We need an automatic pattern sewing machine for seat cushion makers. Their people tack finished cushions by hand so the filling can't shift, and it's slow and crooked. The machine should take a whole stuffed cushion, sew the pattern with a lockstitch and trim its own thread. The cushions are soft and fibre-filled: 480 mm wide, 440 deep, up to 110 thick and 3 kg. The pattern is sixteen tacks, four by four, 110 mm apart across and 128 front to back. Each tack is a bar up to 20 mm long, running across. I want at least 400 stitches a minute at 3 mm stitch length.

It stands in a row of benches, so the table is at 800 mm. Give it no more than 1.8 by 1.8 m of floor, counting everything that moves, and keep it under 2 m high for the doors. Customers roll machines around when a line changes, so 300 kg at most. They have 220 V single phase, of which we may draw 1,000 W, and shop air at 0.6 MPa. One operator loads from the front with their hands right inside the thing, so if air or power fails nothing may drop on them.

We'll build about 200 a year, and I'd like factory cost under $8,000. We're a small sewing machine builder. Special tooling has to earn its money back within three years, and we have one fitting bench with two good fitters, so don't count on parts that only go together after days of scraping and adjusting.

The designer's answer:

**What sixteen tacks ask for**

The tack centres span 330 by 384 mm. With 20 mm bars the needle must reach 175 mm either side of the middle. The cushion has to be pressed from 110 mm to something a needle can pierce, held flat, moved 3 mm between stitches and released. Three loads matter: the squeeze, the feed's acceleration, and the needle's push on a frame that must reach over the cushion.

**Move the cushion, not the needle**

A lockstitch needs a hook under the work. If the needle travelled, the hook would have to travel with it, within hundredths of a millimetre. So needle and hook stay put and an X-Y feed carries the cushion in its clamp.

Y travel is 400 mm, from -270 to 130. The outer rows need -256 and 128. X travel is 450 mm: the clamp's towers stand 690 apart inside, the head is 234 wide over its side box and guard, and 3 mm is left at each end. Programs stay within ±185, where at least 28 mm remains between head and tower. Beyond that the feed only creeps.

The arm's pillar starts 700 mm behind the needle. At the rear end of travel the Y carriage stops 26 mm short of it.

**Getting a thick cushion in under the head**

The template is 680 by 543 mm. Even with the feed fully forward, its rear edge is still 75 mm behind the needle, so it can't open with the head down. Driving it clear of the head would take at least 110 mm more travel, a longer bed, and a tray that reaches further towards the operator. Raising something is better.

Raising the whole arm puts the guides about 700 mm from the needle. Raising only the head puts them about 170 mm away, so angular play moves the needle a quarter as much. The head therefore runs on two size 20 rails with four blocks and rises 150 mm, the same as the clamp. An air cylinder above it does the lifting, which takes almost no electrical power.

**Squeezing 110 mm to 12.5**

The tray and template are 304 stainless, 3 and 4 mm thick, with matching windows. Closed, they stand 12.5 mm apart. Open, about 147 mm is free over the tray's front rib. The two ribs, 452 mm apart, locate the 440 mm cushion.

A twin-rod air cylinder of 32 bore at each side pulls the template down. Four annuli of 603 mm² at 0.4 MPa give 965 N, or 4.6 kPa over the cushion. Screws would close further but slowly, and they wouldn't yield to a thick seam. A hand isn't safe under 965 N either, so the light curtain asked for below must guard the clamp too.

The tray slides on the table on nylon tapes. Otherwise the feed's rails would carry the clamp as a 715 mm overhang.

**Moving 68 kg while the needle is out**

At 400 stitches a minute a turn takes 150 ms. The needle's tip is above the template's underside for about 126° of it, or 52 ms. Moving 3 mm in that time takes 4 × 0.003 / 0.0525² = 4.4 m/s². With 65 kg moving in Y plus the cushion, that is about 300 N, and friction under the tapes adds roughly 80 N (0.2 × 400 N). The peak is then 380 N, and the root mean square over the cycle about 185 N.

A 4.5 N m closed-loop stepper pulling directly on a 100 mm-a-turn belt pulley gives 283 N, which is too little. A 20 to 30 tooth belt stage raises it to 424 N, with 210 N continuous. This costs less than a pair of larger servos. The X beam and slide are milled 6061, because every kilogram saved there saves force whenever the feed moves in Y.

Both axes share the same shaft, bearing cartridge and motor bracket. Each belt run is set to 250 N. The pulley overhangs by 22.5 mm on bearings 24 apart, so the nearer 6001 carries 500 × 46.5 / 24 = 970 N, against a static rating of about 2.4 kN. The 12 mm shaft of 42CrMo4 sees 66 MPa in bending there.

**Two shafts with no shaft between them**

Machines of this kind usually drive the hook from the needle's shaft. With a head that rises 150 mm, that link would have to telescope and keep its timing. Instead the needle has a direct-drive servo in the head and the hook a 400 W servo under the table, geared electronically two turns to one. After every stop both find their index marks before the head may come down.

The crank radius of 20.5 mm gives a 41 mm stroke. The tip goes from 4 mm above the template to 10 mm below the top of the hook. At mid-stroke the servo pushes 1.8 / 0.0205 = 88 N, and 263 N at peak. That peak bends the arm, a 104 by 120 mm iron box on its pillar, by about 0.07 mm at the needle.

The hook's point passes 0.06 mm behind the needle. No chain of machined parts holds that, so the hook slides 0.5 mm either way on its shaft and is set by hand.

**Foot and thread**

The foot is 6.5 mm wide, to enter the template's 8 mm slits. Its spring, about 0.63 N/mm, presses with 16 N down and 26 N up. An eccentric of 8.5 mm lifts it 17 mm and needs about 0.18 N m at mid-lift; the small stepper gives 0.3. Resting right at its top, the eccentric could turn back without power and let the foot down. It therefore rests 8° past the top, where a pin in it meets a stop on the motor's plate and the spring holds it there with 26 × 8.5 × sin 8° = 31 N mm. A knife on an air cylinder of 15 mm stroke cuts the threads under the needle plate, and an air jet clears the end.

**Iron where it must stay still, sheet elsewhere**

Bed, arm and head housing are sand-cast grey iron. Welded and stress-relieved boxes would need no patterns, but they'd take more labour on each of 200 machines. The castings have walls of mostly 7 to 9 mm, 1 to 2° of draft and 3 to 5 mm of stock on the main machined faces. The arm is hollow round a single core.

The stand is sawn tube and folded sheet, and the boxes and most guards are laser-cut and folded, so they need no special tools. Plates that carry bearings or rails are milled aluminium. Shafts are turned and ground. The small ABS drawer is the only piece that needs a mould of our own. Motors, rails, cylinders, valves, hook and touch panel are bought.

**Leads through the arm**

Wires and hoses for the head, column and clamp rise through the hollow arm and leave at its top. The head's bundle hangs in a loop to one keyed 30-pole plug and one push-in air union, so the head comes off without rewiring. Hoses to the towers arch over freely. The X motor's leads hang in a loop at the arm's side.

**Fitting and service**

Four pairs set the needle over the hook: bed and saddle, bed and arm, arm and guide plate, head and slide. Each is screwed together on the bench, dowel-reamed through both pieces and kept as a set. That replaces scraping.

Then come stand, board, bed with hook module, feeds, arm, table, clamp, column and head. Shims under the bed bring the hook's saddle level with the table. A threaded coupling on the lift rod sets the needle's height.

To change a bobbin, the feed parks an opening in the tray over a loose hatch in the table.

**Check against the brief**

- Cushion size: met for loading, with 147 mm of opening for 110. The template's ribs, asked for below, must take less than the 37 mm to spare. Pressing is missed at 3 kg: as solid polyester that is already 3 / (0.48 × 0.44 × 1,380) = 0.0103 m thick, so 4.6 kPa can't close it to 12.5 mm. Question to the buyer: are the real cushions lighter? If not, closed gap and needle stroke must grow. Whether 4.6 kPa closes on every lighter filling is to be tested. So is whether the pressed cushion stays between the ribs, which leave it only 6 mm at front and back. It won't close on firm foam of that thickness.
- Pattern: met for travel, with 10 mm spare at each side in X and 2 and 14 mm in Y. With the needle on a row's centre line, the foot's heel clears the window's rear edge by only 0.75 mm, which is to be tested.
- 400 stitches a minute at 3 mm: missed on paper with the bow estimated below, and to be tested. It holds only if the template stays flat and the cushion doesn't bulge into the windows. If the template bows up 3 mm, the needle is out for only 100° of a turn, and the feed keeps up with about 340. Ribs must stiffen the template between its rows of windows; their size has to be worked out, as their weight slows the feed and the clamp must open less by their height to stay clear of the raised foot. With the head down, that foot passes only 3 mm above the closed template, and the needle 4 mm. The bow would use up the foot's 3 mm and the ribs would stand in the way, so the head must rise before each new row, and before each new tack unless the ribs keep the template flat.
- Lockstitch and trimming: to be tested.
- Table height: met, 800 mm.
- Floor: met, 1,600 by 1,610 mm with the tray fully forward, but without the light curtain. Its distance has to be worked out from the stopping times and must fit in the 190 mm left.
- Height: met, 1,796 mm.
- Mass: estimated at 250 to 275 kg, to be weighed. The template's ribs, the brake, light curtain and side guards come on top, and must stay within the 25 kg left. On an even floor, castors for 100 kg each would do. On an uneven one, two diagonal castors can carry nearly half the machine each, about 135 kg, so each is rated at 150 kg, half of the 300 allowed.
- Power: to be tested; about 750 W at 400 stitches a minute (75 + 106 + 350 + 108 W, at 85% efficiency). All drives at full rating would exceed 1,000 W, so the controller caps the servos of needle and hook at 380 W together: (380 + 350 + 108) / 0.85 = 986 W. That leaves only 14 W, so the cap has to be set from the measured draw.
- Shop air: met for clamp and lift, which need 0.4 and 170 / 7,363 = 0.02 MPa of the 0.6. For the knife it's to be tested.
- Nothing drops: missed for the needle, and for the foot while it moves. The needle has no brake, so without power it can sink by up to 41 mm. The main shaft needs a spring-applied brake, for which room has to be found. The raised foot is held by its own spring, but if power fails during the eccentric's half turn, it can still sink by up to 17 mm. The light curtain asked for below must keep hands away then. Check valves on the lift and clamp cylinders hold head and template if air or power fails, which is to be tested.
- Fitting: nothing is scraped, but the time for reaming, shimming and hook timing is to be tested.
- Cost and tooling payback: not costed. Both must be before release, with the patterns for bed, arm and head housing counted as tooling. Stepper feeds, shared drive parts, folded sheet and bench-reamed pairs serve it. If the drawer's mould can't pay back in three years, a folded drawer replaces it.

Weak spots:

- Tray and template may bow about 6 mm together under the clamp's force, an estimate to be tested.
- The raised foot clears the open template by only 3 mm, so the controller opens the clamp only once the switches report head and foot up. A stop during sewing vents the clamp's closing air, though, and the squeezed cushion can then push the template up against the lowered foot and head. What that does to them is to be tested.
- The tray comes 195 mm past the table's edge towards the operator.
- The lift cylinder's 100 bore can push down with 4.7 kN at 0.6 MPa, for a head of about 170 N. It comes down only once the clamp is shut, but nothing keeps a hand off the top of the template beneath it. A light curtain ahead of the tray's foremost reach, with fixed guards at the sides, must stop head, needle, foot, clamp and feed when anyone reaches in. The floor leaves 190 mm for it; the stopping times have to be measured.
- The coupling has 0.2 mm of play, which the head can jump if piercing takes more than its weight. The servo's peak of 263 N is more than those 170 N, so the play must be taken up, for instance by a stiff, slotted spring washer above the lug, with the coupling's neck made longer to take it.

The template's ribs, the main shaft's brake, the spring for the coupling's play and the light curtain with its side guards aren't in the model that follows. All are needed before its release, as is the buyer's answer on weight.

design.py (build123d, millimetres) builds the pieces and their assembly, and ends with product, the parts list, where each made piece names the folder of its shop programs. Part 1 of 6:

FILE: design.py
"""Lifting-head CNC cushion tacker. The needle stands at x = y = 0; millimetres and degrees."""
import functools
import math
from collections import defaultdict
from contextlib import contextmanager

from build123d import *


UP, DOWN, RIGHT, LEFT, BACK, FRONT = (0, 0, 1), (0, 0, -1), (1, 0, 0), (-1, 0, 0), (0, 1, 0), (0, -1, 0)
SIDES = (-1, 1)


def grid(us, vs):
    return [(u, v) for u in us for v in vs]


def row(count, pitch, middle=0):
    return [middle + (k - (count - 1) / 2) * pitch for k in range(count)]


def pair(half, middle=0):
    return [middle - half, middle + half]


def square(pitch, middle=(0, 0)):
    return grid(pair(pitch / 2, middle[0]), pair(pitch / 2, middle[1]))


def circle(d, count, first=0):
    return [(d / 2 * math.cos(a), d / 2 * math.sin(a)) for a in (math.radians(first + 360 * k / count) for k in range(count))]


# Standard threads and fits
PITCH = {3: 0.5, 4: 0.7, 5: 0.8, 6: 1, 8: 1.25, 10: 1.5, 12: 1.75}
CLEAR = {3: 3.4, 4: 4.5, 5: 5.5, 6: 6.6, 8: 9, 10: 11, 12: 13}
COUNTERBORE = {3: 6.5, 4: 8, 5: 10, 6: 11, 8: 15}
LEAD_IN, RUN, TIGHT, BOND, PILOT_PLAY = 0.5, 0.04, 0.03, 0.04, 0.04
JOURNAL, HOUSING, SQUEEZE = 0.01, -0.02, 0.3  # bearing seats m5 and N7; rubber plugs are that much over their holes
SLIP, WAVE_WASHER_HIGH = 0.02, 1.7  # an H7 seat in which an outer ring slides; working height of the washer that preloads it
CLINCH = {4: (5.4, 7.9), 5: (6.4, 8.7)}  # self-clinching nuts: hole and body
WOOD_PILOT = 3
DOWEL_D, SPIGOT_RELIEF = 6, 0.3  # ISO 2338; room under a spigot whose flange seats
HOME_GAP, HOME_L = 1.5, 62  # from an inductive switch to its target; length of those on the feeds

# Stand
STAND_X, STAND_HALF, CASTOR_H, CASTOR_D, CASTOR_TRAIL, CASTOR_IN, CASTOR_PLATE_T = -95, 450, 95, 75, 30, 30, 5
FOOT, FOOT_WALL, FOOT_FRONT, FOOT_L, TUBE_R = 60, 2, -325, 1230, 4
LEG_W, LEG_FRONT, LEG_D, LEG_H, LEG_T = 50, -165, 605, 500, 2
LEG_Z = CASTOR_H + CASTOR_PLATE_T + FOOT
STIFFENER_W, STIFFENER_H, STIFFENER_T = 200, 25, 1.2
TOP_RAIL_H, TOP_RAIL_WALL, TOP_RAIL_L = 30, 2, 1153
CROSS_TUBE_Y, BOARD_BOLT_Y = (-85, 965), (-20, 500, 900)
PANEL_L, PANEL_H, PANEL_LIP, PANEL_T, PANEL_Z, PANEL_BOLTS = 926, 190, 25, 1.2, (287, 330), 65
PEDAL_BAR_W, PEDAL_BAR_H, PEDAL_BAR_T, PEDAL_BAR_Y, PEDAL_BAR_Z = 100, 18, 2.5, -70, 130
AIR_UNIT_AT, AIR_UNIT_SCREWS, LEG_EARTH = (350, 490), pair(35), (390, 610)

# Table
TABLE_Z, TABLE_T, TABLE_W, TABLE_FRONT, TABLE_SEAM, TABLE_REAR = 800, 3, 1600, -420, 160, 680
SHEET_Z = TABLE_Z - TABLE_T
YELLOW_X, WING_X, SEAM_GAP = (55, 620), 780, 0.5
BOARD_Z, BOARD_T, BOARD_W, BOARD_Y = LEG_Z + LEG_H + TOP_RAIL_H, 22, 1400, (-185, 995)
BOARD_TOP = BOARD_Z + BOARD_T
BOARD_WELL, BOARD_CABLE_HOLE = (-108, 108, -62, 938), (-275, 865)
BEARER_X, BEARER_Y, BEARER_FLANGE, BEARER_T = (210, 770), (-135, 137, 200, 580), 24, 3
BEARER_FEET, BEARER_EARTH = grid((235, 405, 575), [27]), (228, 42)
PLATE_SCREW_X, YELLOW_SCREW_X, WING_SCREW_X = (235, 545, 725), (235, 545), (660, 725)
RIB_FLANGE, RIB_H, RIB_T, RIB_TIP, RIB_TAPER = 24, 40, 3, 14, 70  # under the work plate
FRONT_RIB_Y, FRONT_RIB_SCREWS = -323, grid(pair(654), [-3])
INNER_RIB_X, INNER_RIB_Y, EDGE_RIB_X, EDGE_RIB_Y = 190, (-310, 150), 785, (-385, 150)
HATCH, HATCH_FINGER_AT, LEDGE_SIZE, LEDGE_REACH = (-22, 88, -150, -26.5), (58, -125), (30, 110, 3), 8
DRAWER_X, DRAWER_W, DRAWER_L, DRAWER_H, DRAWER_RIM, DRAWER_DROP, DRAWER_T = -700, 112, 200, 38, 8, 7, 2
RUNNER_X, RUNNER_T, RUNNER_SCREWS = 68, 1.5, grid([11], pair(70))
DRAWER_TRAVEL, DRAWER_STOP, BUMPER_D, BUMPER_H, BUMPER_LEAD = 120, (4.3, 10, 9), 16, 7.9, 4.1
SWITCH_AT, SWITCH_SIZE, SWITCH_SCREWS = (485, -150), (130, 70, 50), grid(pair(45), [45])
SWITCH_GLANDS, SWITCH_GLAND_L, CORD_CLIPS, CLIP_REACH = grid(pair(25), [-25]), 18, grid([575], (150, 440, 915)), -12.5

# Bed, arm and hook
DECK_Z, DECK_T, BED_HALF, BED_Y, BED_DEPTH, BED_WALL, STOCK = 738, 9, 98, (-50, 930), 66, 7, 4
BED_RIBS_Y, BED_FORK, BED_DUCT = (112, 300, 490, 650, 926), (42, 104), (-28, 28, 740, 850)
LUG_Y, LUG_W, LUG_X, LUG_T, BED_BOLTS = (145, 770), (90, 140), 200, 16, grid(pair(180), (145, 808))
PAD_SIZE, PAD_T, PAD_HOLE, SHIM_T, BED_EARTH = (36, 60, 5), 8, 10, 2, (135, 120)
ARM_HALF, ARM_WALL, ARM_Z, PILLAR_Y, ARM_FLANGE = 52, 7, (277, 397), (700, 890), 18
ARM_FOOT, ARM_FOOT_SCREWS, ARM_FOOT_DOWELS = (60, 665, 925), grid(pair(40), (682, 906)), grid([0], (682, 906))
ARM_NOSE_SCREWS, ARM_NOSE_DOWELS = grid(pair(60), row(3, 60, 337)), grid(pair(60), [367])
ARM_WINDOWS, ARM_WINDOW_D, ARM_OUTLET = [(528, 337), (795, 170)], 60, (-26, 26, 236, 316)
SPOOL_Y, MAST_Y, MAST_H, MAST_D, MAST_BOSS_H = 740, 680, 220, 12, 7
HOOK_Z, HOOK_R, HOOK_GAP, HOOK_BORE, HOOK_BELT_C = 773, 20, 0.06, 10, 75
HOOK_PHASE = -36  # its point meets the needle when that has risen 2.2 from the bottom
SADDLE_Y, SADDLE_X, SADDLE_WING, SADDLE_SHOULDER_X, HOOK_PLATE_T = (26, 66), (-88, 112), 15, 70, 6
SADDLE_SCREWS, SADDLE_SINK, SADDLE_DOWELS = grid(pair(58), [55]), 9, grid(pair(58), [36])
HOOK_PLATE_SCREWS, HOOK_BEARINGS_Y, HOOK_PULLEY_Y = grid(pair(27), (-22, 4)), (34, SADDLE_Y[1] - WAVE_WASHER_HIGH - 11), 73
NEEDLE_PLATE, NEEDLE_PLATE_T, NEEDLE_PLATE_SCREWS = (-32, 32, -26, 66), 4, grid(pair(22), [46])
FINGER_T, FINGER_SCREWS, FIXED_KNIFE_SCREWS = 3, grid([-42], (36, 56)), grid((13, 24), [-17])
TRIM_X, TRIM_STROKE, TRIM_SCREWS, KNIFE_SCREWS, KNIFE_Z = 45, 15, grid((72, 100), [-2]), grid([17.5], (-8, 4)), 21
OIL_TANK_AT, HOOK_GUARD, HOOK_GUARD_SCREWS = (-70, -15), (44, HOOK_BELT_C + 44, 26, 1), grid([0], (-42, -26))

# Profile rails: width, height, screw, head sink, system height, block width, block length, hole pitch along and across
RAILS = {15: (15, 15, 4, 5.3, 28, 34, 61.4, 26, 26), 20: (20, 17.5, 5, 8.5, 30, 44, 77.5, 36, 32)}
RAIL_PITCH, BUFFER_D, BUFFER_H, STOP_POST_D = 60, 18, 9, 13

# Feed drives, alike for X and Y
BELT_PITCH, BELT_T, BELT_LAND, FEED_BELT_W, STAGE_BELT_W = 5, 1.65, 0.57, 25, 15  # HTD 5M
SMALL_TEETH, LARGE_TEETH, STAGE_C = 20, 30, 150
DRIVE_PLATE_T, FEED_PULLEY_Z, STAGE_PULLEY_Z, FEED_BEARINGS_Z, MOTOR_FACE_Z = 15, -31, 39, (2, 26), 72
CARTRIDGE_D, CARTRIDGE_FLANGE, CARTRIDGE_FLAT, CARTRIDGE_SCREWS = 36, 6, 20, grid(pair(12), pair(21))
BRACKET_Z, BRACKET_HALF, EAR_L, EAR_W, EAR_T, TAKE_IN = 40, 47, 140, 15, 10, 5  # motors and idlers slide TAKE_IN either way
EAR_V = BRACKET_HALF - EAR_W / 2
STEPPER_SCREWS, BRACKET_SCREWS = square(69.6), grid(pair(57), pair(EAR_V))  # NEMA 34
IDLER_END, IDLER_POST_H, TUG_REACH, TUG_W, TUG_T, JACK_Z = 30, 38, 39, 22, 4, 6
NIP_GUARD, NIP_GUARD_L, NIP_GUARD_SCREWS = (-34, -10, -12, 12), 27, grid([-28], pair(6))
BELT_IN = round(SMALL_TEETH * BELT_PITCH / 2 / math.pi - BELT_LAND, 2)
JAW_T, JAW_W, JAW_REACH, JAW_SCREWS, JAW_OFFSET = 6, 26, (-4.5, 36.5), grid(pair(7), [0]), 39.5
Y_TRAVEL, Y_RAIL_X, Y_RAIL_Z, Y_RAIL_HOLES, CARRIAGE_Y, CARRIAGE_T = (-270, 130), 85, 752, 11, 463, 12
Y_RAIL_L, Y_RAIL_MID, CARRIAGE_Z = Y_RAIL_HOLES * RAIL_PITCH - 20, CARRIAGE_Y + sum(Y_TRAVEL) / 2, Y_RAIL_Z + RAILS[20][4]
CARRIAGE_L = (Y_RAIL_HOLES - 1) * RAIL_PITCH - BUFFER_D - (Y_TRAVEL[1] - Y_TRAVEL[0])
Y_BLOCKS = grid(pair(Y_RAIL_X), pair((CARRIAGE_L - RAILS[20][6]) / 2))
Y_PLATE_X, Y_BELT_Z = -143, CARRIAGE_Z - JAW_T - BELT_T - BELT_IN
Y_PLATE_FEET, IDLER_FEET, SHOULDER_H, Y_HOME = 58, 20, 16, (0, 630)
RISER_HALF, RISER_D, RISER_FEET, RISER_SCREWS = 48, 40, grid(pair(34), (10, 30)), grid(pair(15), pair(18))
LEAD_ARM_X, LEAD_ARM_Z, LEAD_ARM_SCREWS, LEAD_CLIP_Y, LEAD_LOOP_Y = 70, (-21, 9), grid([38], (-14, 2)), 140, 720
X_TRAVEL, X_AXIS_Z, X_RAIL_Z, X_RAIL_HOLES, X_PULLEY_X = (-240, 210), 856, 36, (10, 12), 275
X_MID, X_HOME = -sum(X_TRAVEL) / 2, (-222, 14)
X_PLATE_Y, X_PLATE_T, X_PLATE_L, X_SLIDE_T, BEAM_L = 370, 6, 596, 16, 680
BEAM_Y = X_PLATE_Y + X_PLATE_T + X_SLIDE_T + RAILS[15][4]
X_HOME_Y = X_PLATE_Y + X_PLATE_T + JAW_REACH[1] - JAW_REACH[0] + HOME_GAP  # the switch sees the ends of the belt jaws
X_SLIDE_L = (X_RAIL_HOLES[1] - 1) * RAIL_PITCH - BUFFER_D - (X_TRAVEL[1] - X_TRAVEL[0])
X_BLOCKS = grid(pair(31), [-X_RAIL_Z]) + grid(pair((X_SLIDE_L - RAILS[15][6]) / 2), [X_RAIL_Z])
X_PLATE_SCREWS, X_PLATE_HOLES = grid(pair(72), [-27]) + grid(pair(32), [31]), row(22, 27)
BELT_GUARD, BELT_GUARD_U, BELT_GUARD_SCREWS, BELT_GUARD_SPACER = (142, 62, 44, 1.5), 37, grid((45, 85), [0]), 50
COVER_X, COVER_Y, COVER_H, COVER_T, COVER_R = (-345, -62), (630, 915), 300, 1.2, 15
COVER_FEET, VALVES_AT, VALVE_SCREWS = grid([-12], row(3, 105)), (-275, 730), grid([0], pair(60))

# Clamp
TRAY_Z, TRAY_T, TRAY_HALF, TRAY_FRONT, TRAY_LIP = 800.5, 3, 424, -345, 38
TRAY_TOP = TRAY_Z + TRAY_T
TRAY_OPENINGS, TRAY_OPENING_D, TRAY_SCREWS = grid((-252, -116, 0, 116, 252), [-250]), 68, grid(row(6, 105), [820])
GLIDES, GLIDE_SIZE = grid(pair(95) + pair(345), [75]), (20, 560)
TRAY_RIB, TRAY_RIBS_Y, SERVICE_OPENING = (688, 40, 12), (-176, 316), (214, 332, -40, 190)
TEMPLATE_Z, TEMPLATE_T, TEMPLATE_HALF, TEMPLATE_Y, TEMPLATE_LIP = 816, 4, 340, (-198, 345), 29
TEMPLATE_TOP = TEMPLATE_Z + TEMPLATE_T
WINDOW_PITCH, WINDOW_SIZE, SLIT_SIZE, PEEP_SIZE = (110, 128), (58, 22), (8, 48), (8, 24)
ROUND_WINDOW_X, ROUND_WINDOWS = 248, ((-88, 42), (66, 52), (224, 42))
FRONT_BAR_HALF, FRONT_BAR_Y, FRONT_BAR_H, ANGLE_T = 418, -205, 31, 3
FRONT_BAR_SCREWS = grid(row(4, 200), [-184])
SIDE_RAIL_Y, SIDE_RAIL_L, SIDE_RAIL_W, SIDE_RAIL_H = 80, 400, 67, 38
SIDE_RAIL_SCREWS, TOWER_SCREWS = grid([-38], (-185, -115, 0, 115, 185)), grid((-175, -60, 60, 175), [24])
TOWER_X, TOWER_T, TOWER_H, TOWER_TOP_Y, TOWER_TOP_L, TOWER_TOP_T = 345, 12, 350, -30, 180, 6
TOWER_BACK = [(290, 0), (290, 45), (205, 195)]
TOWER_WINDOWS = [[(-85, 50), (55, 50), (55, 170), (-85, 170)], [(85, 50), (250, 50), (182, 170), (85, 170)],
                 [(-85, 210), (0, 210), (0, 310), (-85, 310)], [(28, 210), (152, 210), (58, 310), (28, 310)]]
ROD_X, ROD_Y, ROD_D, ROD_L, CLAMP_LIFT = 380, -166, 25, 318, 150
ROD_BLOCK, ROD_BLOCK_H, ROD_BLOCK_STUDS = (-35, 35, -74, 28), 13, grid(pair(24), (-28, 16))
BUSH_SCREWS, TWIN_SCREWS = circle(51, 4, 45), grid([0], pair(36))
TWIN_SIZE, TWIN_PLATE_H, PEDESTAL_H, PEDESTAL_T, PEDESTAL_STUDS = (42, 96, 228), 30, 98, 4, grid([0], pair(70))
TOWER_TOP_SCREWS = grid([TOWER_X + TOWER_T / 2 - ROD_X], row(3, 70))

# Head lift
HEAD_LIFT, SLIDE_Y, SLIDE_T, SLIDE_HALF, SLIDE_Z = 150, 140, 12, 57, (1010, 1331)
GUIDE_Y, GUIDE_T, GUIDE_HALF, GUIDE_Z = SLIDE_Y + SLIDE_T + RAILS[20][4], 20, 70, (1000, 1483)
ARM_Y = GUIDE_Y + GUIDE_T
LIFT_RAIL_X, LIFT_RAIL_Z, LIFT_RAIL_HOLES, LIFT_RAIL_L = 34, 1322, 6, 320
LIFT_BLOCKS = grid(pair(LIFT_RAIL_X), (1214, 1292))
TOP_BRACKET_T, TOP_BRACKET_FRONT, TOP_BRACKET_SCREWS = 25, 15, row(3, 50)
CYLINDER_Y, CYLINDER_W, CYLINDER_L, CYLINDER_CAP, CYLINDER_SCREWS = 75, 110, 288, 41, square(89)  # ISO 15552, bore 100
CYLINDER_Z = GUIDE_Z[1] + TOP_BRACKET_T
GUSSET_T, GUSSET_TOP_SCREWS, GUSSET_REAR_SCREWS = 4, (55, 150), (-35, -130)
LUG_Z, LUG_H, LUG_FLANGE, LUG_SCREWS = 1170, 20, 12, grid(pair(44), pair(11)) + grid(pair(31), [11])
COUPLING_D, COUPLING_NECK, COUPLING_TOP, COUPLING_PLAY = 28, 16, 1295, 0.2
CABLE_BRACKET_Z, CABLE_BRACKET_H, COLUMN_GUIDE_Z, DATUM_H = 1400, 75, 1060, 3
CABLE_BRACKET_SCREWS = grid(pair(63), [-63])
SCREEN_AT, SCREEN_SIZE, SCREEN_SCREWS, SCREEN_ARM_T = (328, 1462), (250, 35, 155), square(75), 12  # VESA 75
SCREEN_ARM_Z, STUB_SCREWS, KNUCKLE_SCREWS = GUIDE_Z[1] + TOP_BRACKET_T / 2, pair(25), (88, 108)

# Head; z counts from the main shaft
SHAFT_Z, HEAD_HALF, HEAD_TOP, HEAD_NOSE, HEAD_FRONT, FACE_T, FACE_EDGE = 1070, 72, 67, -158, -22, 13, 2
HEAD_CHEEKS = [(HEAD_HALF, -55), (34, HEAD_NOSE), (-46, HEAD_NOSE), (-46, -108), (-HEAD_HALF, -84)]
HEAD_PARTING, HEAD_WALL_Y, CHAMBER_FLOOR, HEAD_REAR_HALF, HEAD_DOWELS = 55, (48, 62), 46, 57, grid(pair(28), [58])
FACE_SCREWS, FACE_PLUGS = [(-32, 60), (32, 60), (-17, -147)], [(0, -102), (28, -121)]
HEAD_SCREWS, CARRIER_SCREWS, ENCODER_SCREWS = square(88), circle(94, 4, 45), circle(50, 2, 90)
STATOR_D, STATOR_Y, STATOR_L, ROTOR_BORE, MAIN_BEARINGS_Y, ENCODER_Y = 85, 70, 23, 51, (51, 107), 122
CARRIER_FLANGE_D, CARRIER_FLANGE_T, LEAD_HOLES_Y, LEAD_Z, LAMP_LEAD_AT = 106, 6, (102, 128), 0, (-86, -10)
CRANK_R, CRANK_PIN_D, ROD_LENGTH, CRANK_Y, CON_ROD_Y, TAKE_UP_Y, LINK_Y = 20.5, 7.99, 55, (32, 47), 9, 17.2, 25.4
LINK_PIVOT, LINK_JOINT, TAKE_UP_EYE, EYELET_D = (20, 43), (48, 27), (89, 17), 3
TAKE_UP_SLOT, TAKE_UP_SLOT_D = (9, 100, (TAKE_UP_Y + 6, 36)), 18
THREAD_RELIEF, THREAD_RELIEF_D = (25, 120, (TAKE_UP_Y + 6, 38)), 6  # eye and thread run clear of the iron in this hollow
BAR_D, BAR_BUSH_D, BAR_BUSH_L, BAR_BUSH_Z = 8, 14, 45, (-163, 35)
CAP_VENT_D, CAP_VENT_Z = 2, 21
OIL_CUP_AT, OIL_CUP_STEM, WICK_D, WICK_IN = (44, -4), 14, 2, 5  # stem and wicks
NEEDLE_BAR_Z, NEEDLE_BAR_L, NEEDLE_SEAT, NEEDLE_L, NEEDLE_EYE, NEEDLE_BLADE = -202.4, 290, 6, 49.6, 45.3, 1.3  # needle system 190
PRESSER_X, PRESSER_Z, PRESSER_L, PRESSER_BUSH_Z, FOOT_Z, FOOT_LIFT = -20, -205, 275, 45, -247, 17
FOOT_CUP_D, FOOT_CUP_H, FOOT_HEEL, NEEDLE_HOLE, STEM_D, STEM_BEND, STEM_SEAT = 6.5, 3, 7.5, 2.6, 5, 8, 7  # the sole, which works in the slits
CAM_AT, CAM_X, CAM_D, CAM_COLLAR_D, CAM_COLLAR_L, ROLLER_D, ROLLER_W = (10, -50), -65, 25, 28, 7, 37, 7  # bearing 6805
LIFTER_T, LIFTER_NOSE, LIFTER_END, FOOT_HOME, FOOT_HOME_L = 10, (-38, -30), -60, (14, -15), 30
LIFTER_Z = CAM_AT[1] + FOOT_LIFT / 2 + ROLLER_D / 2
FOOT_REST, FOOT_STOP_R, FOOT_STOP_D, FOOT_STOP_L = 8, 16, 4, 8  # the raised foot's eccentric rests that many degrees past its top, pin against pin
FOOT_STOP_TURN = math.radians(90 - FOOT_REST) - 2 * math.asin(FOOT_STOP_D / 2 / FOOT_STOP_R)
FOOT_STOP_AT = (CAM_AT[0] + FOOT_STOP_R * math.cos(FOOT_STOP_TURN), CAM_AT[1] + FOOT_STOP_R * math.sin(FOOT_STOP_TURN))
BOX_X, BOX_Y, BOX_Z, BOX_T, BOX_PLATE_T = -132, (-25, 135), (-120, 44), 1.5, 2
BOX_SCREW, STOP_BUTTON_AT, SOCKET_AT, SOCKET_D, SOCKET_L, HEAD_PLUG_H = (-92, -76), (-105, 23), (-96, 112), 28, 14, 62
BOX_PLATE_SCREWS, UNION_AT, UNION_L, RELEASE_LEAD_AT = grid((-8, 36), (-12, 32)), (-100, 78), 14, (95, -70)
WIPER_KNEE, WIPER_D, WIPER_BEND, NOZZLE_L, NOZZLE_DIP = (-68, -188), 4, 10, 22, 39  # the nozzle aims at the raised needle's eye
WIPER_PATH = [(-113, -105), (-113, -160), (WIPER_KNEE[0], -160), WIPER_KNEE, tuple(Vector(WIPER_KNEE) + Vector(NOZZLE_L, 0).rotate(Axis.Z, -NOZZLE_DIP))[:2]]
GUARD_X, GUARD_Y, GUARD_T, GUARD_SCREWS = 102, (8, 38), 3, grid((28, 42), [23])
TENSIONERS, RELEASE_T, SOLENOID = [(32, -40), (-4, -40)], 2, (44, 76, -16, 22)
LAMP_BRACKET_X, LAMP_BRACKET_TOP, LAMP_BRACKET_T, LAMP_BRACKET_SCREWS = (-44, 34), -138, 2, grid(pair(15, FACE_SCREWS[2][0]), [-149])
LAMP_X, LAMP_Y, LAMP_Z, LAMP_H = (-55, 10), -27, -163, 8
LAMP_SCREWS = grid((-36, 0), [LAMP_Y])
SIDE_GUIDE, CHEEK_GUIDE, CHEEK_TILT = (HEAD_HALF, 14, -40), (41, 14, -141), 20  # thread guides

# Control box; u runs to the rear and v up from the middle of its wall
CONTROL_AT, CONTROL_SIZE, CONTROL_T, LID_T = (400, 690), (430, 286, 150), 1.5, 1
CONTROL_HANGERS, LID_SCREWS, FAN_AT, FAN_SCREWS = grid(pair(170), (30, 105)), pair(115), (60, 70), square(71.5)
CONTROL_PORTS, MAINS_GLAND, EARTH_STUD = [(-60, -27), (80, -27)], (-140, -27), (-195, -120)
UNITS = {  # width, height, depth and places of the units on the wall
    "Servo drive": (45, 120, 130, [(-130, 66), (-75, 66)]), "Feed drive": (45, 120, 97, [(-20, 66), (35, 66)]),
    "Foot drive": (25, 86, 56, [(82, 66)]), "Supply 24 V": (30, 99, 82, [(125, 66)]), "Supply 48 V": (215, 30, 115, [(95, -112)]),
    "Mains filter": (40, 60, 30, [(-185, -60)]), "Contactor": (40, 58, 60, [(-185, 50)])}
PCB_AT, PCB_SIZE, PCB_T, PCB_SCREWS, PCB_STANDOFF = (-88, -90), (130, 80), 1.6, grid(pair(60), pair(35)), 10
PCB_PLUGS = {  # keyed JST PH and XH sockets
    **dict(zip(("needle drive", "hook drive", "X drive", "Y drive", "foot drive", "panel", "head"), grid(row(7, 15.5), [33]))),
    **dict(zip(("X home", "Y home", "lift reeds", "left reed", "right reed", "pressure", "pedal", "stop"), grid(row(8, 13), [-33]))),
    "supply": (-58, 0), "valves": (58, 8), "contactor": (58, -16)}


# ---------------------------------------------------------------- sketches and features
FEATURES, _noted = {}, []
CUT = Mode.SUBTRACT


def piece(make):
    """Builds a piece once, and keeps its holes, threads and turned profile for the programs."""
    @functools.cache
    @functools.wraps(make)
    def built(*sizes):
        _noted.clear()
        part = make(*sizes)
        FEATURES[make.__name__] = list(_noted)
        return part
    return built


def poly(corners, r=0):
    """A face from corners (u, v) or (u, v, radius)."""
    points, runs = [Vector(*c[:2]) for c in corners], []
    for k, (corner, p) in enumerate(zip(corners, points)):
        radius = corner[2] if len(corner) > 2 else r
        a, b = (points[k - 1] - p).normalized(), (points[(k + 1) % len(points)] - p).normalized()
        half = math.radians(a.get_angle(b)) / 2
        reach = radius / math.tan(half) if radius else 0
        runs.append((p + a * reach, p + (a + b).normalized() * (radius / math.sin(half) - radius) if radius else None, p + b * reach))
    edges = []
    for (start, middle, end), following in zip(runs, runs[1:] + runs[:1]):
        if middle is not None:
            edges.append(Edge.make_three_point_arc(start, middle, end))
        if (following[0] - end).length > 1e-6:
            edges.append(Edge.make_line(end, following[0]))
    return Face(Wire(edges))


def rect(u0, u1, v0, v1, r=0):
    return poly([(u0, v0), (u1, v0), (u1, v1), (u0, v1)], r)


def centred(width, height, r=0, at=(0, 0)):
    return rect(*pair(width / 2, at[0]), *pair(height / 2, at[1]), r)


def oblong(width, height, at=(0, 0)):
    return centred(width, height, min(width, height) / 2, at)


def disc(d, at=(0, 0)):
    return Face(Wire.make_circle(d / 2, Plane(origin=(*at, 0))))


def hexagon(flats):
    return poly(circle(flats / math.cos(math.pi / 6), 6))


def hull(a, ra, b, rb):
    """Two circles and what lies between their tangents."""
    a, b = Vector(*a), Vector(*b)
    way, angle = (b - a).normalized(), math.degrees(math.acos((ra - rb) / (b - a).length))
    one, other = way.rotate(Axis.Z, angle), way.rotate(Axis.Z, -angle)
    return Face(Wire([Edge.make_three_point_arc(a + one * ra, a - way * ra, a + other * ra), Edge.make_line(a + other * ra, b + other * rb),
                      Edge.make_three_point_arc(b + other * rb, b + way * rb, b + one * rb), Edge.make_line(b + one * rb, a + one * ra)]))


def folded(path, t, r=None):
    """The section of a sheet bent square along a path; the metal lies to the left. The inside radius is one thickness unless given."""
    r, points = r or t, [Vector(*p) for p in path]
    lefts = [(b - a).normalized().rotate(Axis.Z, 90) for a, b in zip(points, points[1:])]
    near, far = [path[0]], [tuple(points[0] + lefts[0] * t)[:2]]
    for p, before, after in zip(points[1:], lefts, lefts[1:]):
        inward, q = before.cross(after).Z > 0, p + (before + after) * t
        near.append((p.X, p.Y, r + t if inward else r))
        far.append((q.X, q.Y, r if inward else r + t))
    return poly(near + [path[-1], tuple(points[-1] + lefts[-1] * t)[:2]] + far[::-1])


def pad(axis, shapes, start, end, mode=Mode.ADD, draft=0):
    """Sketches square to an axis and extrudes along it. Sketch coordinates are x: (y, z), y: (x, z), z: (x, y)."""
    plane = {"x": Plane.YZ.offset(start), "y": Plane.XZ.offset(-start), "z": Plane.XY.offset(start)}[axis]
    way = Vector({"x": RIGHT, "y": BACK, "z": UP}[axis]) * math.copysign(1, end - start)
    with BuildSketch(plane) as sketch:
        add(shapes)
    faces = [f if f.normal_at().dot(way) > 0 else -f for f in sketch.sketch.faces()]
    return extrude(faces, amount=abs(end - start), dir=way, taper=draft, mode=mode)


def block(x0, x1, y0, y1, z0, z1, mode=Mode.ADD, r=0):
    pad("z", rect(x0, x1, y0, y1, r), z0, z1, mode)


def place(at=(0, 0, 0), z_dir=UP, x_dir=None):
    return Location(Plane(origin=at, x_dir=x_dir or (BACK if abs(Vector(z_dir).X) > 0.9 else RIGHT), z_dir=z_dir))


def spun(profile):
    return Solid.revolve(Plane.XZ * poly(profile), 360, Axis.Z)


def turned(profile, at=(0, 0, 0), way=UP, mode=Mode.ADD):
    """Revolves a profile of (radius, length) corners."""
    _noted.append({"kind": "profile", "profile": profile})
    add(place(at, way) * spun(profile), mode=mode)


def stepped(start, *steps, bore=0, edge=LEAD_IN):
    """The profile of a shaft or sleeve from (diameter, end) steps, with a lead-in on each outer corner."""
    points, sizes = [(bore / 2, start)], [0, *(d for d, _ in steps), 0]
    for k, (d, end) in enumerate(steps):
        first, last = (edge and d - other > 2 * edge + 0.1 for other in (sizes[k], sizes[k + 2]))
        points += [(d / 2 - edge, start), (d / 2, start + edge)] if first else [(d / 2, start)]
        points += [(d / 2, end - edge), (d / 2 - edge, end)] if last else [(d / 2, end)]
        start = end
    return points + [(bore / 2, start)]


def ring(bore, d, start, end):
    return [(bore / 2, start), (d / 2, start), (d / 2, end), (bore / 2, end)]


def on_x(x, points, shift=(0, 0)):
    return [(x, u + shift[0], v + shift[1]) for u, v in points]


def on_y(y, points, shift=(0, 0)):
    return [(u + shift[0], y, v + shift[1]) for u, v in points]


def on_z(z, points, shift=(0, 0)):
    return [(u + shift[0], v + shift[1], z) for u, v in points]


def within(frame, points):
    return [tuple((frame * Pos(*p)).position) for p in points]


def hole(kind, points, way, wall, **sizes):
    _noted.extend({"kind": kind, "at": tuple(p), "way": tuple(way), **sizes} for p in points)
    tool = spun([(0, 0), *wall, (0, wall[-1][1])])
    add([place(p, way) * tool for p in points], mode=CUT)


def drill(points, way, d, depth, blind=False):
    hole("drill", points, way, [(d / 2, 0), (d / 2, depth)], d=d, depth=depth, blind=blind)


def tap(points, way, d, depth, blind=False, pitch=None):
    """A thread at its major diameter; a blind one is drilled three pitches deeper."""
    pitch = pitch or PITCH[d]
    core = [((d - pitch) / 2, depth), ((d - pitch) / 2, depth + 3 * pitch)] if blind else []
    hole("tap", points, way, [(d / 2, 0), (d / 2, depth), *core], d=d, depth=depth, blind=blind, pitch=pitch)


def seat(points, way, d, depth, blind=False):
    """A reamed or bored hole with a lead-in, H7 if its size is whole; a small blind one is drilled 1 deeper."""
    pilot = [(d / 2 - 0.1, depth), (d / 2 - 0.1, depth + 1)] if blind and d <= 12 else []
    hole("seat", points, way, [(d / 2 + LEAD_IN, 0), (d / 2, LEAD_IN), (d / 2, depth), *pilot], d=d, depth=depth, blind=blind)


def recess(points, way, d, depth):
    hole("recess", points, way, [(d / 2, 0), (d / 2, depth)], d=d, depth=depth, blind=True)


def counterbore(points, way, screw, depth, sink):
    drill(points, way, CLEAR[screw], depth)
    recess(points, way, COUNTERBORE[screw], sink)


def countersink(points, way, screw, depth):
    head, d = 2.24 * screw, CLEAR[screw]  # ISO 10642
    hole("countersink", points, way, [(head / 2, 0), (d / 2, (head - d) / 2), (d / 2, depth)], d=d, depth=depth, blind=False, head=head)


def male(at, way, d, length, pitch=None):
    _noted.append({"kind": "male", "at": at, "way": way, "d": d, "depth": length, "pitch": pitch or PITCH[d]})


def key_seat(shaft_d, width, length, middle):
    """DIN 6885 A, on the +x side of a shaft along z."""
    pad("x", oblong(width, length, (0, middle)), key_floor(shaft_d, width), shaft_d, CUT)


def key_floor(shaft_d, width):
    return shaft_d / 2 - {4: 2.5, 5: 3}[width]


def box_tube(axis, width, height, wall, start, end):
    pad(axis, centred(width, height, TUBE_R), start, end)
    pad(axis, centred(width - 2 * wall, height - 2 * wall, TUBE_R - wall), start, end, CUT)


def pan(width, height, depth, t):
    """A sheet on z = 0 with all four edges bent up, relieved at the corners."""
    for axis, across, along in (("y", width / 2, height / 2), ("x", height / 2, width / 2)):
        pad(axis, folded([(-across, depth), (-across, 0), (across, 0), (across, depth)], t), *pair(along - 2 * t - 0.5))


def block_screws(size, blocks, along_u):
    along, across = RAILS[size][7:]
    du, dv = (along, across) if along_u else (across, along)
    return [p for u, v in blocks for p in grid(pair(du / 2, u), pair(dv / 2, v))]


def drive_seat(frame):
    """Seat and screws of the bearing cartridge, and screws of the motor bracket, in the plate that carries a feed drive."""
    inward = tuple(-Plane(frame).z_dir)
    drill(within(frame, [(0, 0, DRIVE_PLATE_T)]), inward, 24, DRIVE_PLATE_T)
    seat(within(frame, [(0, 0, DRIVE_PLATE_T)]), inward, CARTRIDGE_D, DRIVE_PLATE_T - FEED_BEARINGS_Z[0] + SPIGOT_RELIEF, blind=True)
    tap(within(frame, on_z(DRIVE_PLATE_T, CARTRIDGE_SCREWS)), inward, 5, DRIVE_PLATE_T)
    tap(within(frame, on_z(BRACKET_Z, BRACKET_SCREWS, (STAGE_C, 0))), inward, 6, 16, blind=True)


# ---------------------------------------------------------------- stand
@piece
def make_foot_beam():
    with BuildPart() as beam:
        box_tube("y", FOOT, FOOT, FOOT_WALL, 0, FOOT_L)
        drill(on_z(-FOOT / 2, grid([0], (CASTOR_IN, FOOT_L - CASTOR_IN))), UP, CLEAR[12], FOOT_WALL)
    return beam.part


@piece
def make_castor_plate():
    with BuildPart() as plate:
        pad("z", centred(FOOT, 2 * CASTOR_IN, TUBE_R), 0, CASTOR_PLATE_T)
        drill([(0, 0, 0)], UP, CLEAR[12], CASTOR_PLATE_T)
    return plate.part


def leg(air_unit):
    with BuildPart() as channel:
        pad("z", folded([(LEG_W / 2, LEG_D), (-LEG_W / 2, LEG_D), (-LEG_W / 2, 0), (LEG_W / 2, 0)], LEG_T), 0, LEG_H)
        block(-LEG_W / 2 + 3 * LEG_T, LEG_W / 2, 0, LEG_T, LEG_H, LEG_H + TOP_RAIL_H - 1)  # closes the top rail's end
        for y, z in zip((0, LEG_D - LEG_T), PANEL_Z):
            drill(on_y(y, grid([0], pair(PANEL_BOLTS, z - LEG_Z))), BACK, CLEAR[8], LEG_T)
        if air_unit:
            drill(on_x(-LEG_W / 2, grid(AIR_UNIT_SCREWS, [0]), (AIR_UNIT_AT[0] - LEG_FRONT, AIR_UNIT_AT[1] - LEG_Z)), RIGHT, CLEAR[5], LEG_T)
        else:
            drill(on_x(-LEG_W / 2, [LEG_EARTH], (-LEG_FRONT, -LEG_Z)), RIGHT, 5, LEG_T)
    return channel.part


@piece
def make_left_leg():
    return leg(air_unit=True)


@piece
def make_right_leg():
    with BuildPart() as channel:
        add(leg(air_unit=False))
        mirror(about=Plane.YZ, mode=Mode.REPLACE)
    return channel.part


@piece
def make_leg_stiffener():
    half = STIFFENER_W / 2
    with BuildPart() as channel:
        pad("z", folded([(0, -half), (STIFFENER_H, -half), (STIFFENER_H, half), (0, half)], STIFFENER_T), 0, LEG_H - 10)
    return channel.part


@piece
def make_top_rail():
    with BuildPart() as rail:
        box_tube("y", LEG_W, TOP_RAIL_H, TOP_RAIL_WALL, 0, TOP_RAIL_L)
        bolts = [(0, y - LEG_FRONT - LEG_T) for y in BOARD_BOLT_Y]
        drill(on_z(TOP_RAIL_H / 2, bolts), DOWN, CLEAR[8], TOP_RAIL_WALL)
        drill(on_z(-TOP_RAIL_H / 2, bolts), UP, 22, TOP_RAIL_WALL)  # lets the nut and its socket in
    return rail.part


@piece
def make_cross_tube():
    with BuildPart() as tube:
        box_tube("x", LEG_W, TOP_RAIL_H, TOP_RAIL_WALL, *pair(STAND_HALF - LEG_W / 2))
    return tube.part


@piece
def make_pedal_bar():
    half = PEDAL_BAR_W / 2
    with BuildPart() as bar:
        pad("x", folded([(half, -PEDAL_BAR_H), (half, 0), (-half, 0), (-half, -PEDAL_BAR_H)], PEDAL_BAR_T), *pair(STAND_HALF - FOOT / 2))
    return bar.part


@piece
def make_cross_panel():
    half = PANEL_H / 2
    with BuildPart() as panel:
        pad("x", folded([(PANEL_LIP, half), (0, half), (0, -half), (PANEL_LIP, -half)], PANEL_T), *pair(PANEL_L / 2))
        drill(on_y(0, grid(pair(STAND_HALF), pair(PANEL_BOLTS))), BACK, CLEAR[8], PANEL_T)
    return panel.part


# ---------------------------------------------------------------- table
def both_ways(points, middle):
    """A pattern at the right of a middle, and the same turned half round."""
    return [(middle[0] + side * u, middle[1] + side * v) for side in SIDES for u, v in points]


DRAWER_AT = (DRAWER_X, BOARD_Y[0] + DRAWER_L / 2)
DRAWER_BACK = DRAWER_AT[1] + DRAWER_L / 2 - DRAWER_T
DRAWER_STOP_AT = (DRAWER_X, DRAWER_BACK - DRAWER_TRAVEL - DRAWER_STOP[1] / 2)
COVER_AT = (COVER_X[0], sum(COVER_Y) / 2)
BEARER_SCREWS = [p for y in BEARER_Y for p in both_ways(BEARER_FEET, (0, y))]
BEARER_NUTS = grid(sorted({*PLATE_SCREW_X, *WING_SCREW_X}), [0])
DRAWER_SCREWS = both_ways([(RUNNER_X + u, v) for u, v in RUNNER_SCREWS], DRAWER_AT)
STAND_BOLTS = grid(pair(STAND_HALF, STAND_X), BOARD_BOLT_Y)
CONTROL_BOLTS = [(CONTROL_AT[0] + w, CONTROL_AT[1] + u) for u, w in CONTROL_HANGERS]


@piece
def make_table_board():
    (left, right), (front, rear) = pair(BOARD_W / 2, STAND_X), BOARD_Y
    notch_x, notch_y = STAND_X - STAND_HALF - 50, front + DRAWER_L + 30
    with BuildPart() as board:
        pad("z", poly([(left, front), (right, front), (right, rear), (notch_x, rear), (notch_x, notch_y), (left, notch_y)], 20), 0, BOARD_T)
        pad("z", [rect(*BOARD_WELL, 10), centred(100, 80, 25, BOARD_CABLE_HOLE)], 0, BOARD_T, CUT)
        drill(on_z(BOARD_T, STAND_BOLTS + BED_BOLTS), DOWN, CLEAR[8], BOARD_T)
        drill(on_z(BOARD_T, CONTROL_BOLTS), DOWN, CLEAR[6], BOARD_T)
        for points, at in ((BEARER_SCREWS + DRAWER_SCREWS + [DRAWER_STOP_AT], (0, 0)), (CORD_CLIPS, (CLIP_REACH, 0)), (SWITCH_SCREWS, SWITCH_AT), (COVER_FEET, COVER_AT), (VALVE_SCREWS, VALVES_AT)):
            drill(on_z(BOARD_T, points, at), DOWN, WOOD_PILOT, BOARD_T)
    return board.part


@piece
def make_bearer():
    height, web = SHEET_Z - BOARD_TOP, BEARER_FLANGE / 2
    with BuildPart() as bearer:
        pad("x", folded([(-web, height - BEARER_T), (web, height - BEARER_T), (web, 0), (web + BEARER_FLANGE, 0)], BEARER_T), *BEARER_X)
        pad("y", [oblong(100, 44, (x, height / 2)) for x in row(4, 130, sum(BEARER_X) / 2)], web, web + BEARER_T, CUT)
        drill(on_z(BEARER_T, BEARER_FEET), DOWN, CLEAR[4], BEARER_T)
        drill(on_z(height, BEARER_NUTS), DOWN, CLINCH[4][0], BEARER_T)
        drill(on_y(web, [BEARER_EARTH]), BACK, 5, BEARER_T)
    return bearer.part


def sheet_screws(xs, ys, sides=SIDES):
    return [(side * x, y) for side in sides for x, y in grid(xs, ys)]


@piece
def make_work_plate():
    half = TABLE_W / 2
    (x0, x1, y0, y1), (left, right, front, rear) = ([edge + side * SEAM_GAP for edge, side in zip(edges, 2 * SIDES)] for edges in (NEEDLE_PLATE, HATCH))
    with BuildPart() as plate:
        pad("z", poly([(-half, TABLE_FRONT, 25), (half, TABLE_FRONT, 25), (half, TABLE_SEAM, 5), (-half, TABLE_SEAM, 5)]), 0, TABLE_T)
        pad("z", poly([(x0, y1), (x0, y0), (left, y0, 2), (left, front), (right, front), (right, rear), (x1, rear, 2), (x1, y1)], 6), 0, TABLE_T, CUT)
        drill(on_z(TABLE_T, [OIL_TANK_AT]), DOWN, 12, TABLE_T)  # the oiler's neck
        countersink(on_z(TABLE_T, sheet_screws(PLATE_SCREW_X, BEARER_Y[:2])) + on_z(TABLE_T, FRONT_RIB_SCREWS, (0, FRONT_RIB_Y)), DOWN, 4, TABLE_T)
    return plate.part


@piece
def make_bobbin_hatch():
    with BuildPart() as hatch:
        block(*HATCH, 0, TABLE_T, r=6)
        drill(on_z(0, [HATCH_FINGER_AT]), UP, 20, TABLE_T)
    return hatch.part


@piece
def make_hatch_ledge():
    with BuildPart() as ledge:
        pad("z", centred(*LEDGE_SIZE), 0, -RIB_T)
    return ledge.part


def table_rib(length, nuts=()):
    """An angle that is bonded under the work plate; its web tapers to both ends."""
    half, edge = length / 2, RIB_FLANGE / 2
    with BuildPart() as rib:
        pad("x", folded([(edge, -RIB_H), (edge, 0), (-edge, 0)], RIB_T), -half, half)
        pad("y", poly([(-half, 0), (-half, -RIB_TIP), (RIB_TAPER - half, -RIB_H), (half - RIB_TAPER, -RIB_H), (half, -RIB_TIP), (half, 0)]), -edge, edge, Mode.INTERSECT)
        if nuts:
            drill(on_z(0, nuts), DOWN, CLINCH[4][0], RIB_T)
    return rib.part


@piece
def make_front_rib():
    return table_rib(2 * EDGE_RIB_X - RIB_FLANGE - 2, FRONT_RIB_SCREWS)


@piece
def make_inner_rib():
    return table_rib(INNER_RIB_Y[1] - INNER_RIB_Y[0])


@piece
def make_edge_rib():
    return table_rib(EDGE_RIB_Y[1] - EDGE_RIB_Y[0])


@piece
def make_right_wing():
    with BuildPart() as wing:
        block(YELLOW_X[1] + SEAM_GAP, WING_X, TABLE_SEAM + SEAM_GAP, TABLE_REAR, 0, TABLE_T, r=3)
        countersink(on_z(TABLE_T, sheet_screws(WING_SCREW_X, BEARER_Y[2:], [1])), DOWN, 4, TABLE_T)
    return wing.part


@piece
def make_left_wing():
    with BuildPart() as wing:
        block(-WING_X, -YELLOW_X[1] - SEAM_GAP, TABLE_SEAM + SEAM_GAP, TABLE_REAR, 0, TABLE_T, r=3)
        countersink(on_z(TABLE_T, sheet_screws(WING_SCREW_X, BEARER_Y[2:], [-1])), DOWN, 4, TABLE_T)
    return wing.part


@piece
def make_right_feed_cover():
    with BuildPart() as sheet:
        block(*YELLOW_X, TABLE_SEAM + SEAM_GAP, TABLE_REAR, 0, TABLE_T, r=3)
        countersink(on_z(TABLE_T, sheet_screws(YELLOW_SCREW_X, BEARER_Y[2:], [1])), DOWN, 4, TABLE_T)
    return sheet.part


@piece
def make_left_feed_cover():
    with BuildPart() as sheet:
        block(-YELLOW_X[1], -YELLOW_X[0], TABLE_SEAM + SEAM_GAP, TABLE_REAR, 0, TABLE_T, r=3)
        block(COVER_X[0] - 2, 0, COVER_Y[0] - 2, COVER_Y[1], 0, TABLE_T, CUT, r=3)
        countersink(on_z(TABLE_T, sheet_screws(YELLOW_SCREW_X, BEARER_Y[2:], [-1])), DOWN, 4, TABLE_T)
    return sheet.part


def drawer_room():
    mouth = centred(DRAWER_W - 2 * DRAWER_T, DRAWER_L - 2 * DRAWER_T, 14)
    with BuildPart() as room:
        pad("z", mouth, -DRAWER_T, DRAWER_T - DRAWER_H, draft=12)
        fillet(room.edges().group_by(Axis.Z)[0], 2)
        pad("z", mouth, -DRAWER_T, 0)
    return room.part


@piece
def make_drawer():
    half, front = DRAWER_W / 2 + DRAWER_RIM, -DRAWER_L / 2
    with BuildPart() as drawer:
        pad("z", centred(DRAWER_W, DRAWER_L, 16), -DRAWER_T, -DRAWER_H, draft=12)
        fillet(drawer.edges().group_by(Axis.Z)[0], 2 + DRAWER_T)
        block(-half, half, front - 1, 1 - front, -DRAWER_T, 0, r=4)
        block(*pair(RUNNER_X + 5), front - 1, front + 5, -DRAWER_T, 0, r=1)  # meets the runners when shut
        pad("z", [oblong(1.4, DRAWER_L - 12, (x, 0)) for x in pair(half - 3)], 0, DRAWER_DROP - 1, draft=1)  # ribs keep it from tipping
        add(drawer_room(), mode=CUT)
    return drawer.part


@piece
def make_drawer_runner():
    ledge = -DRAWER_DROP - 2 - RUNNER_T
    with BuildPart() as runner:
        pad("y", folded([(-11.5, ledge), (0, ledge), (0, -RUNNER_T), (19, -RUNNER_T)], RUNNER_T), *pair(DRAWER_L / 2 - 5))
        drill(on_z(0, RUNNER_SCREWS), DOWN, CLEAR[4], RUNNER_T)
    return runner.part


@piece
def make_drive_cover():
    half, length = (COVER_Y[1] - COVER_Y[0]) / 2, COVER_X[1] - COVER_X[0]
    with BuildPart() as cover:
        pad("x", folded([(half, 0), (half, COVER_H), (-half, COVER_H), (-half, 0)], COVER_T, COVER_R), 0, length)
        block(Y_PLATE_X - 12 - COVER_X[0], length, -half, 0, 0, TABLE_Z - BOARD_TOP, CUT)  # belt and carriage pass here
        block(-BED_HALF - 6 - COVER_X[0], length, 0, half, 0, DECK_Z + 6 - BOARD_TOP, CUT)  # and the bed here
    return cover.part


@piece
def make_drive_cover_side():
    half, top, sill, lintel = (COVER_Y[1] - COVER_Y[0]) / 2 - COVER_T, COVER_H - COVER_T, DECK_Z + 6 - BOARD_TOP, TABLE_Z - BOARD_TOP
    with BuildPart() as side:
        pad("x", poly([(-half, lintel), (70 - half, lintel, 5), (70 - half, sill, 5), (half, sill), (half, top, COVER_R), (-half, top, COVER_R)]), -COVER_T, 0)
    return side.part


@piece
def make_drive_cover_end():
    half, top = (COVER_Y[1] - COVER_Y[0]) / 2 - COVER_T, COVER_H - COVER_T
    with BuildPart() as end:
        pad("y", folded([(-22, 0), (COVER_T, 0), (COVER_T, top)], COVER_T), -half, half)
        pad("x", poly([(-half, 0), (half, 0), (half, top, COVER_R), (-half, top, COVER_R)]), -22, COVER_T, Mode.INTERSECT)
        pad("x", [oblong(120, 5, (0, z)) for z in row(6, 14, 215)], 0, COVER_T, CUT)  # vents
        drill(on_z(COVER_T, COVER_FEET), DOWN, CLEAR[4], COVER_T)
    return end.part

# ---------------------------------------------------------------- bed and arm; z counts from the deck
def bed_casting():
    """As cast: parted on the deck, open below, with stock on the deck and the rail pads."""
    (front, rear), (fork, fork_end), inner = BED_Y, BED_FORK, BED_HALF - BED_WALL - 1
    keel = [(-BED_HALF, front), (-fork, front), (-fork, fork_end), (fork, fork_end), (fork, front), (BED_HALF, front), (BED_HALF, rear), (-BED_HALF, rear)]
    lugs = [p for y, w in zip(LUG_Y, LUG_W) for p in ((BED_HALF, y - w / 2), (LUG_X, y - w / 2), (LUG_X, y + w / 2), (BED_HALF, y + w / 2))]
    deck = keel[:6] + lugs + keel[6:] + [(-x, y) for x, y in lugs[::-1]]
    bays = [rect(-inner, inner, a + BED_WALL / 2, b - BED_WALL / 2, 12) for a, b in zip(BED_RIBS_Y, BED_RIBS_Y[1:])]
    bays += [rect(*sorted((side * (fork + BED_WALL), side * inner)), front + BED_WALL, BED_RIBS_Y[0] - BED_WALL / 2, 12) for side in SIDES]
    with BuildPart() as bed:
        pad("z", poly(keel, 8), 0, -BED_DEPTH, draft=1.2)
        pad("z", poly(deck, 8), 0, -LUG_T, draft=1.2)
        pad("z", poly(deck, 8), 0, STOCK, draft=1.2)
        for bay in bays:
            room = pad("z", bay, -BED_DEPTH, -DECK_T, Mode.PRIVATE, draft=1.5)
            add(room.solid().fillet(4, room.edges().group_by(Axis.Z)[-1]), mode=CUT)
        for x in pair(Y_RAIL_X):
            pad("z", centred(25, Y_RAIL_L + 6, 5, (x, Y_RAIL_MID)), STOCK, Y_RAIL_Z - DECK_Z + STOCK, draft=2)
            pad("z", centred(25, Y_RAIL_L + 12, 8, (x - math.copysign(3, x), Y_RAIL_MID)), STOCK, STOCK + 4, draft=45)
    return bed.part


PULLEY_RELIEF = (-LUG_X - 12, Y_PLATE_X - STAGE_PULLEY_Z + 3, *pair(25, LUG_Y[1]), -7)
BELT_RELIEFS = [(Y_PLATE_X + 1, -BED_HALF - 9, *pair(w / 2 + 8, y), -3) for y, w in zip(LUG_Y, LUG_W)]  # the Y belt slips under the pulleys' flanges here


@piece
def make_bed():
    seat_z, plate_x = Y_RAIL_Z - DECK_Z, Y_PLATE_X - DRIVE_PLATE_T / 2
    with BuildPart() as bed:
        add(bed_casting())
        split(bisect_by=Plane.XY, keep=Keep.BOTTOM)
        pad("z", [centred(20, Y_RAIL_L, 2, (x, Y_RAIL_MID)) for x in pair(Y_RAIL_X)], 0, seat_z)
        block(*BED_DUCT, -DECK_T, 0, CUT, r=15)
        block(*PULLEY_RELIEF, 0, CUT, r=9)
        for relief in BELT_RELIEFS:
            block(*relief, 0, CUT)
        tap(on_z(0, [BED_EARTH]), DOWN, 5, LUG_T)
        tap(on_z(seat_z, grid(pair(Y_RAIL_X), row(Y_RAIL_HOLES, RAIL_PITCH, Y_RAIL_MID))), DOWN, 5, 13, blind=True)
        drill(on_z(0, BED_BOLTS), DOWN, CLEAR[8], LUG_T)
        tap(on_z(0, grid([plate_x], pair(IDLER_FEET, LUG_Y[0]) + pair(Y_PLATE_FEET, LUG_Y[1]))), DOWN, 6, LUG_T)
        tap(on_z(0, SADDLE_SCREWS + [OIL_TANK_AT]), DOWN, 6, DECK_T)
        tap(on_z(0, [Y_HOME]), DOWN, 8, DECK_T, pitch=1)
        seat(on_z(0, SADDLE_DOWELS + ARM_FOOT_DOWELS), DOWN, DOWEL_D, DECK_T)
        drill(on_z(0, ARM_FOOT_SCREWS), DOWN, CLEAR[10], DECK_T)
        recess(on_z(-DECK_T, ARM_FOOT_SCREWS), UP, 20, 1)
    return bed.part


@piece
def make_bed_pad():
    with BuildPart() as plate:
        pad("z", centred(*PAD_SIZE), 0, PAD_T)
        drill([(0, 0, 0)], UP, PAD_HOLE, PAD_T)
    return plate.part


def drafted_both_ways(outline, half, edge):
    """A body parted on x = 0 that tapers to both sides, its side edges rounded."""
    with BuildPart() as body:
        pad("x", outline, 0, half, draft=1.5)
        fillet(body.edges().group_by(Axis.X)[-1], edge)
        mirror(about=Plane.YZ)
    return body.part


def arm_body(inset, nose, sole):
    (low, high), (front, rear) = ARM_Z, PILLAR_Y
    outline = poly([(nose, low + inset), (front + inset, low + inset, 60 + inset), (front + inset, sole), (rear - inset, sole),
                    (rear - inset, high - inset, 70 - inset), (nose, high - inset)], 20)
    return drafted_both_ways(outline, ARM_HALF - inset, 16 - inset)


def arm_core(prints=60):
    """The hollow of the arm; it runs out through nose, sole and windows."""
    with BuildPart() as core:
        add(arm_body(ARM_WALL, ARM_Y - prints, -prints))
        for side in SIDES:
            pad("x", [disc(ARM_WINDOW_D, at) for at in ARM_WINDOWS], 0, side * (ARM_HALF + 25), draft=2)
    return core.part


BOSS_TOP = ARM_Z[1] + MAST_BOSS_H


def arm_outside():
    """The arm as moulded, before its core is taken out, with stock on nose, sole and the thread stand's boss."""
    foot_half, foot_front, foot_rear = ARM_FOOT
    body = arm_body(0, ARM_Y - 40, -40)
    with BuildPart() as arm:
        add(body)
        block(*pair(GUIDE_HALF), ARM_Y + 5, foot_rear, 5, ARM_Z[1] + 5, Mode.INTERSECT)
        add(drafted_both_ways(rect(ARM_Y - STOCK - 1, ARM_Y + ARM_FLANGE, ARM_Z[0] - 15, ARM_Z[1] + 15, 5), GUIDE_HALF, 2))
        add(drafted_both_ways(rect(foot_front, foot_rear, -STOCK - 1, ARM_FLANGE, 5), foot_half, 2))
        backs = [face for face in arm.faces().filter_by(GeomType.PLANE) if min(abs(face.center().Y - ARM_Y - ARM_FLANGE), abs(face.center().Z - ARM_FLANGE)) < 2]
        fillet([edge for face in backs for edge in face.edges() if body.distance_to(edge @ 0.5) < 0.01], 4)
        boss = pad("z", oblong(46, SPOOL_Y - MAST_Y + 46, (0, (MAST_Y + SPOOL_Y) / 2)), ARM_Z[1] - 2, BOSS_TOP + STOCK, Mode.PRIVATE, draft=45)
        add(boss & drafted_both_ways(rect(MAST_Y - 40, SPOOL_Y + 40, ARM_Z[0], BOSS_TOP + 3, 5), ARM_HALF, 2))
    return arm.part


@piece
def make_arm():
    with BuildPart() as arm:
        add(arm_outside())
        add(arm_core(), mode=CUT)
        block(*pair(GUIDE_HALF + 5), ARM_Y, BED_Y[1], 0, ARM_Z[1] + 20, Mode.INTERSECT)
        block(*ARM_OUTLET, ARM_Z[1] - ARM_WALL - 1, ARM_Z[1], CUT, r=12)
        tap(on_z(0, ARM_FOOT_SCREWS), UP, 10, ARM_FLANGE)
        seat(on_z(0, ARM_FOOT_DOWELS), UP, DOWEL_D, ARM_FLANGE)
        tap(on_y(ARM_Y, ARM_NOSE_SCREWS), BACK, 8, ARM_FLANGE)
        seat(on_y(ARM_Y, ARM_NOSE_DOWELS), BACK, DOWEL_D, ARM_FLANGE)
        block(*pair(ARM_HALF), MAST_Y - 30, SPOOL_Y + 30, BOSS_TOP, BOSS_TOP + STOCK, CUT)
        tap(on_z(BOSS_TOP, grid([0], (MAST_Y, SPOOL_Y))), DOWN, MAST_D, MAST_BOSS_H + ARM_WALL + 1)
    return arm.part


MAST_SEAT, MAST_THREAD = 14, 28
SPOOL_PIN_PATH = [(0, -MAST_SEAT), (0, 75)]


@piece
def make_spool_pin():
    with BuildPart() as pin:
        turned(stepped(SPOOL_PIN_PATH[0][1], (MAST_D, SPOOL_PIN_PATH[1][1])))
        male((0, 0, -MAST_SEAT), UP, MAST_D, MAST_THREAD)
    return pin.part


def bent_rod(path, radius, d, bore=0):
    """Sweeps round stock along corners (x, z)."""
    with BuildLine(Plane.XZ) as line:
        FilletPolyline(*path, radius=radius)
    start, following = (Vector(x, 0, z) for x, z in path[:2])
    with BuildSketch(Plane(origin=start, z_dir=following - start)) as section:
        Circle(d / 2)
        if bore:
            Circle(bore / 2, mode=CUT)
    sweep(section.sketch, line.wire())


MAST_PATH, MAST_BEND = [(0, -MAST_SEAT), (0, MAST_H), (SPOOL_Y - MAST_Y + 10, MAST_H)], 30


@piece
def make_thread_mast():
    with BuildPart() as mast:
        bent_rod(MAST_PATH, MAST_BEND, MAST_D)
        drill([(SPOOL_Y - MAST_Y, 0, MAST_H + MAST_D / 2)], DOWN, 3, MAST_D)
        male((0, 0, -MAST_SEAT), UP, MAST_D, MAST_THREAD)
    return mast.part
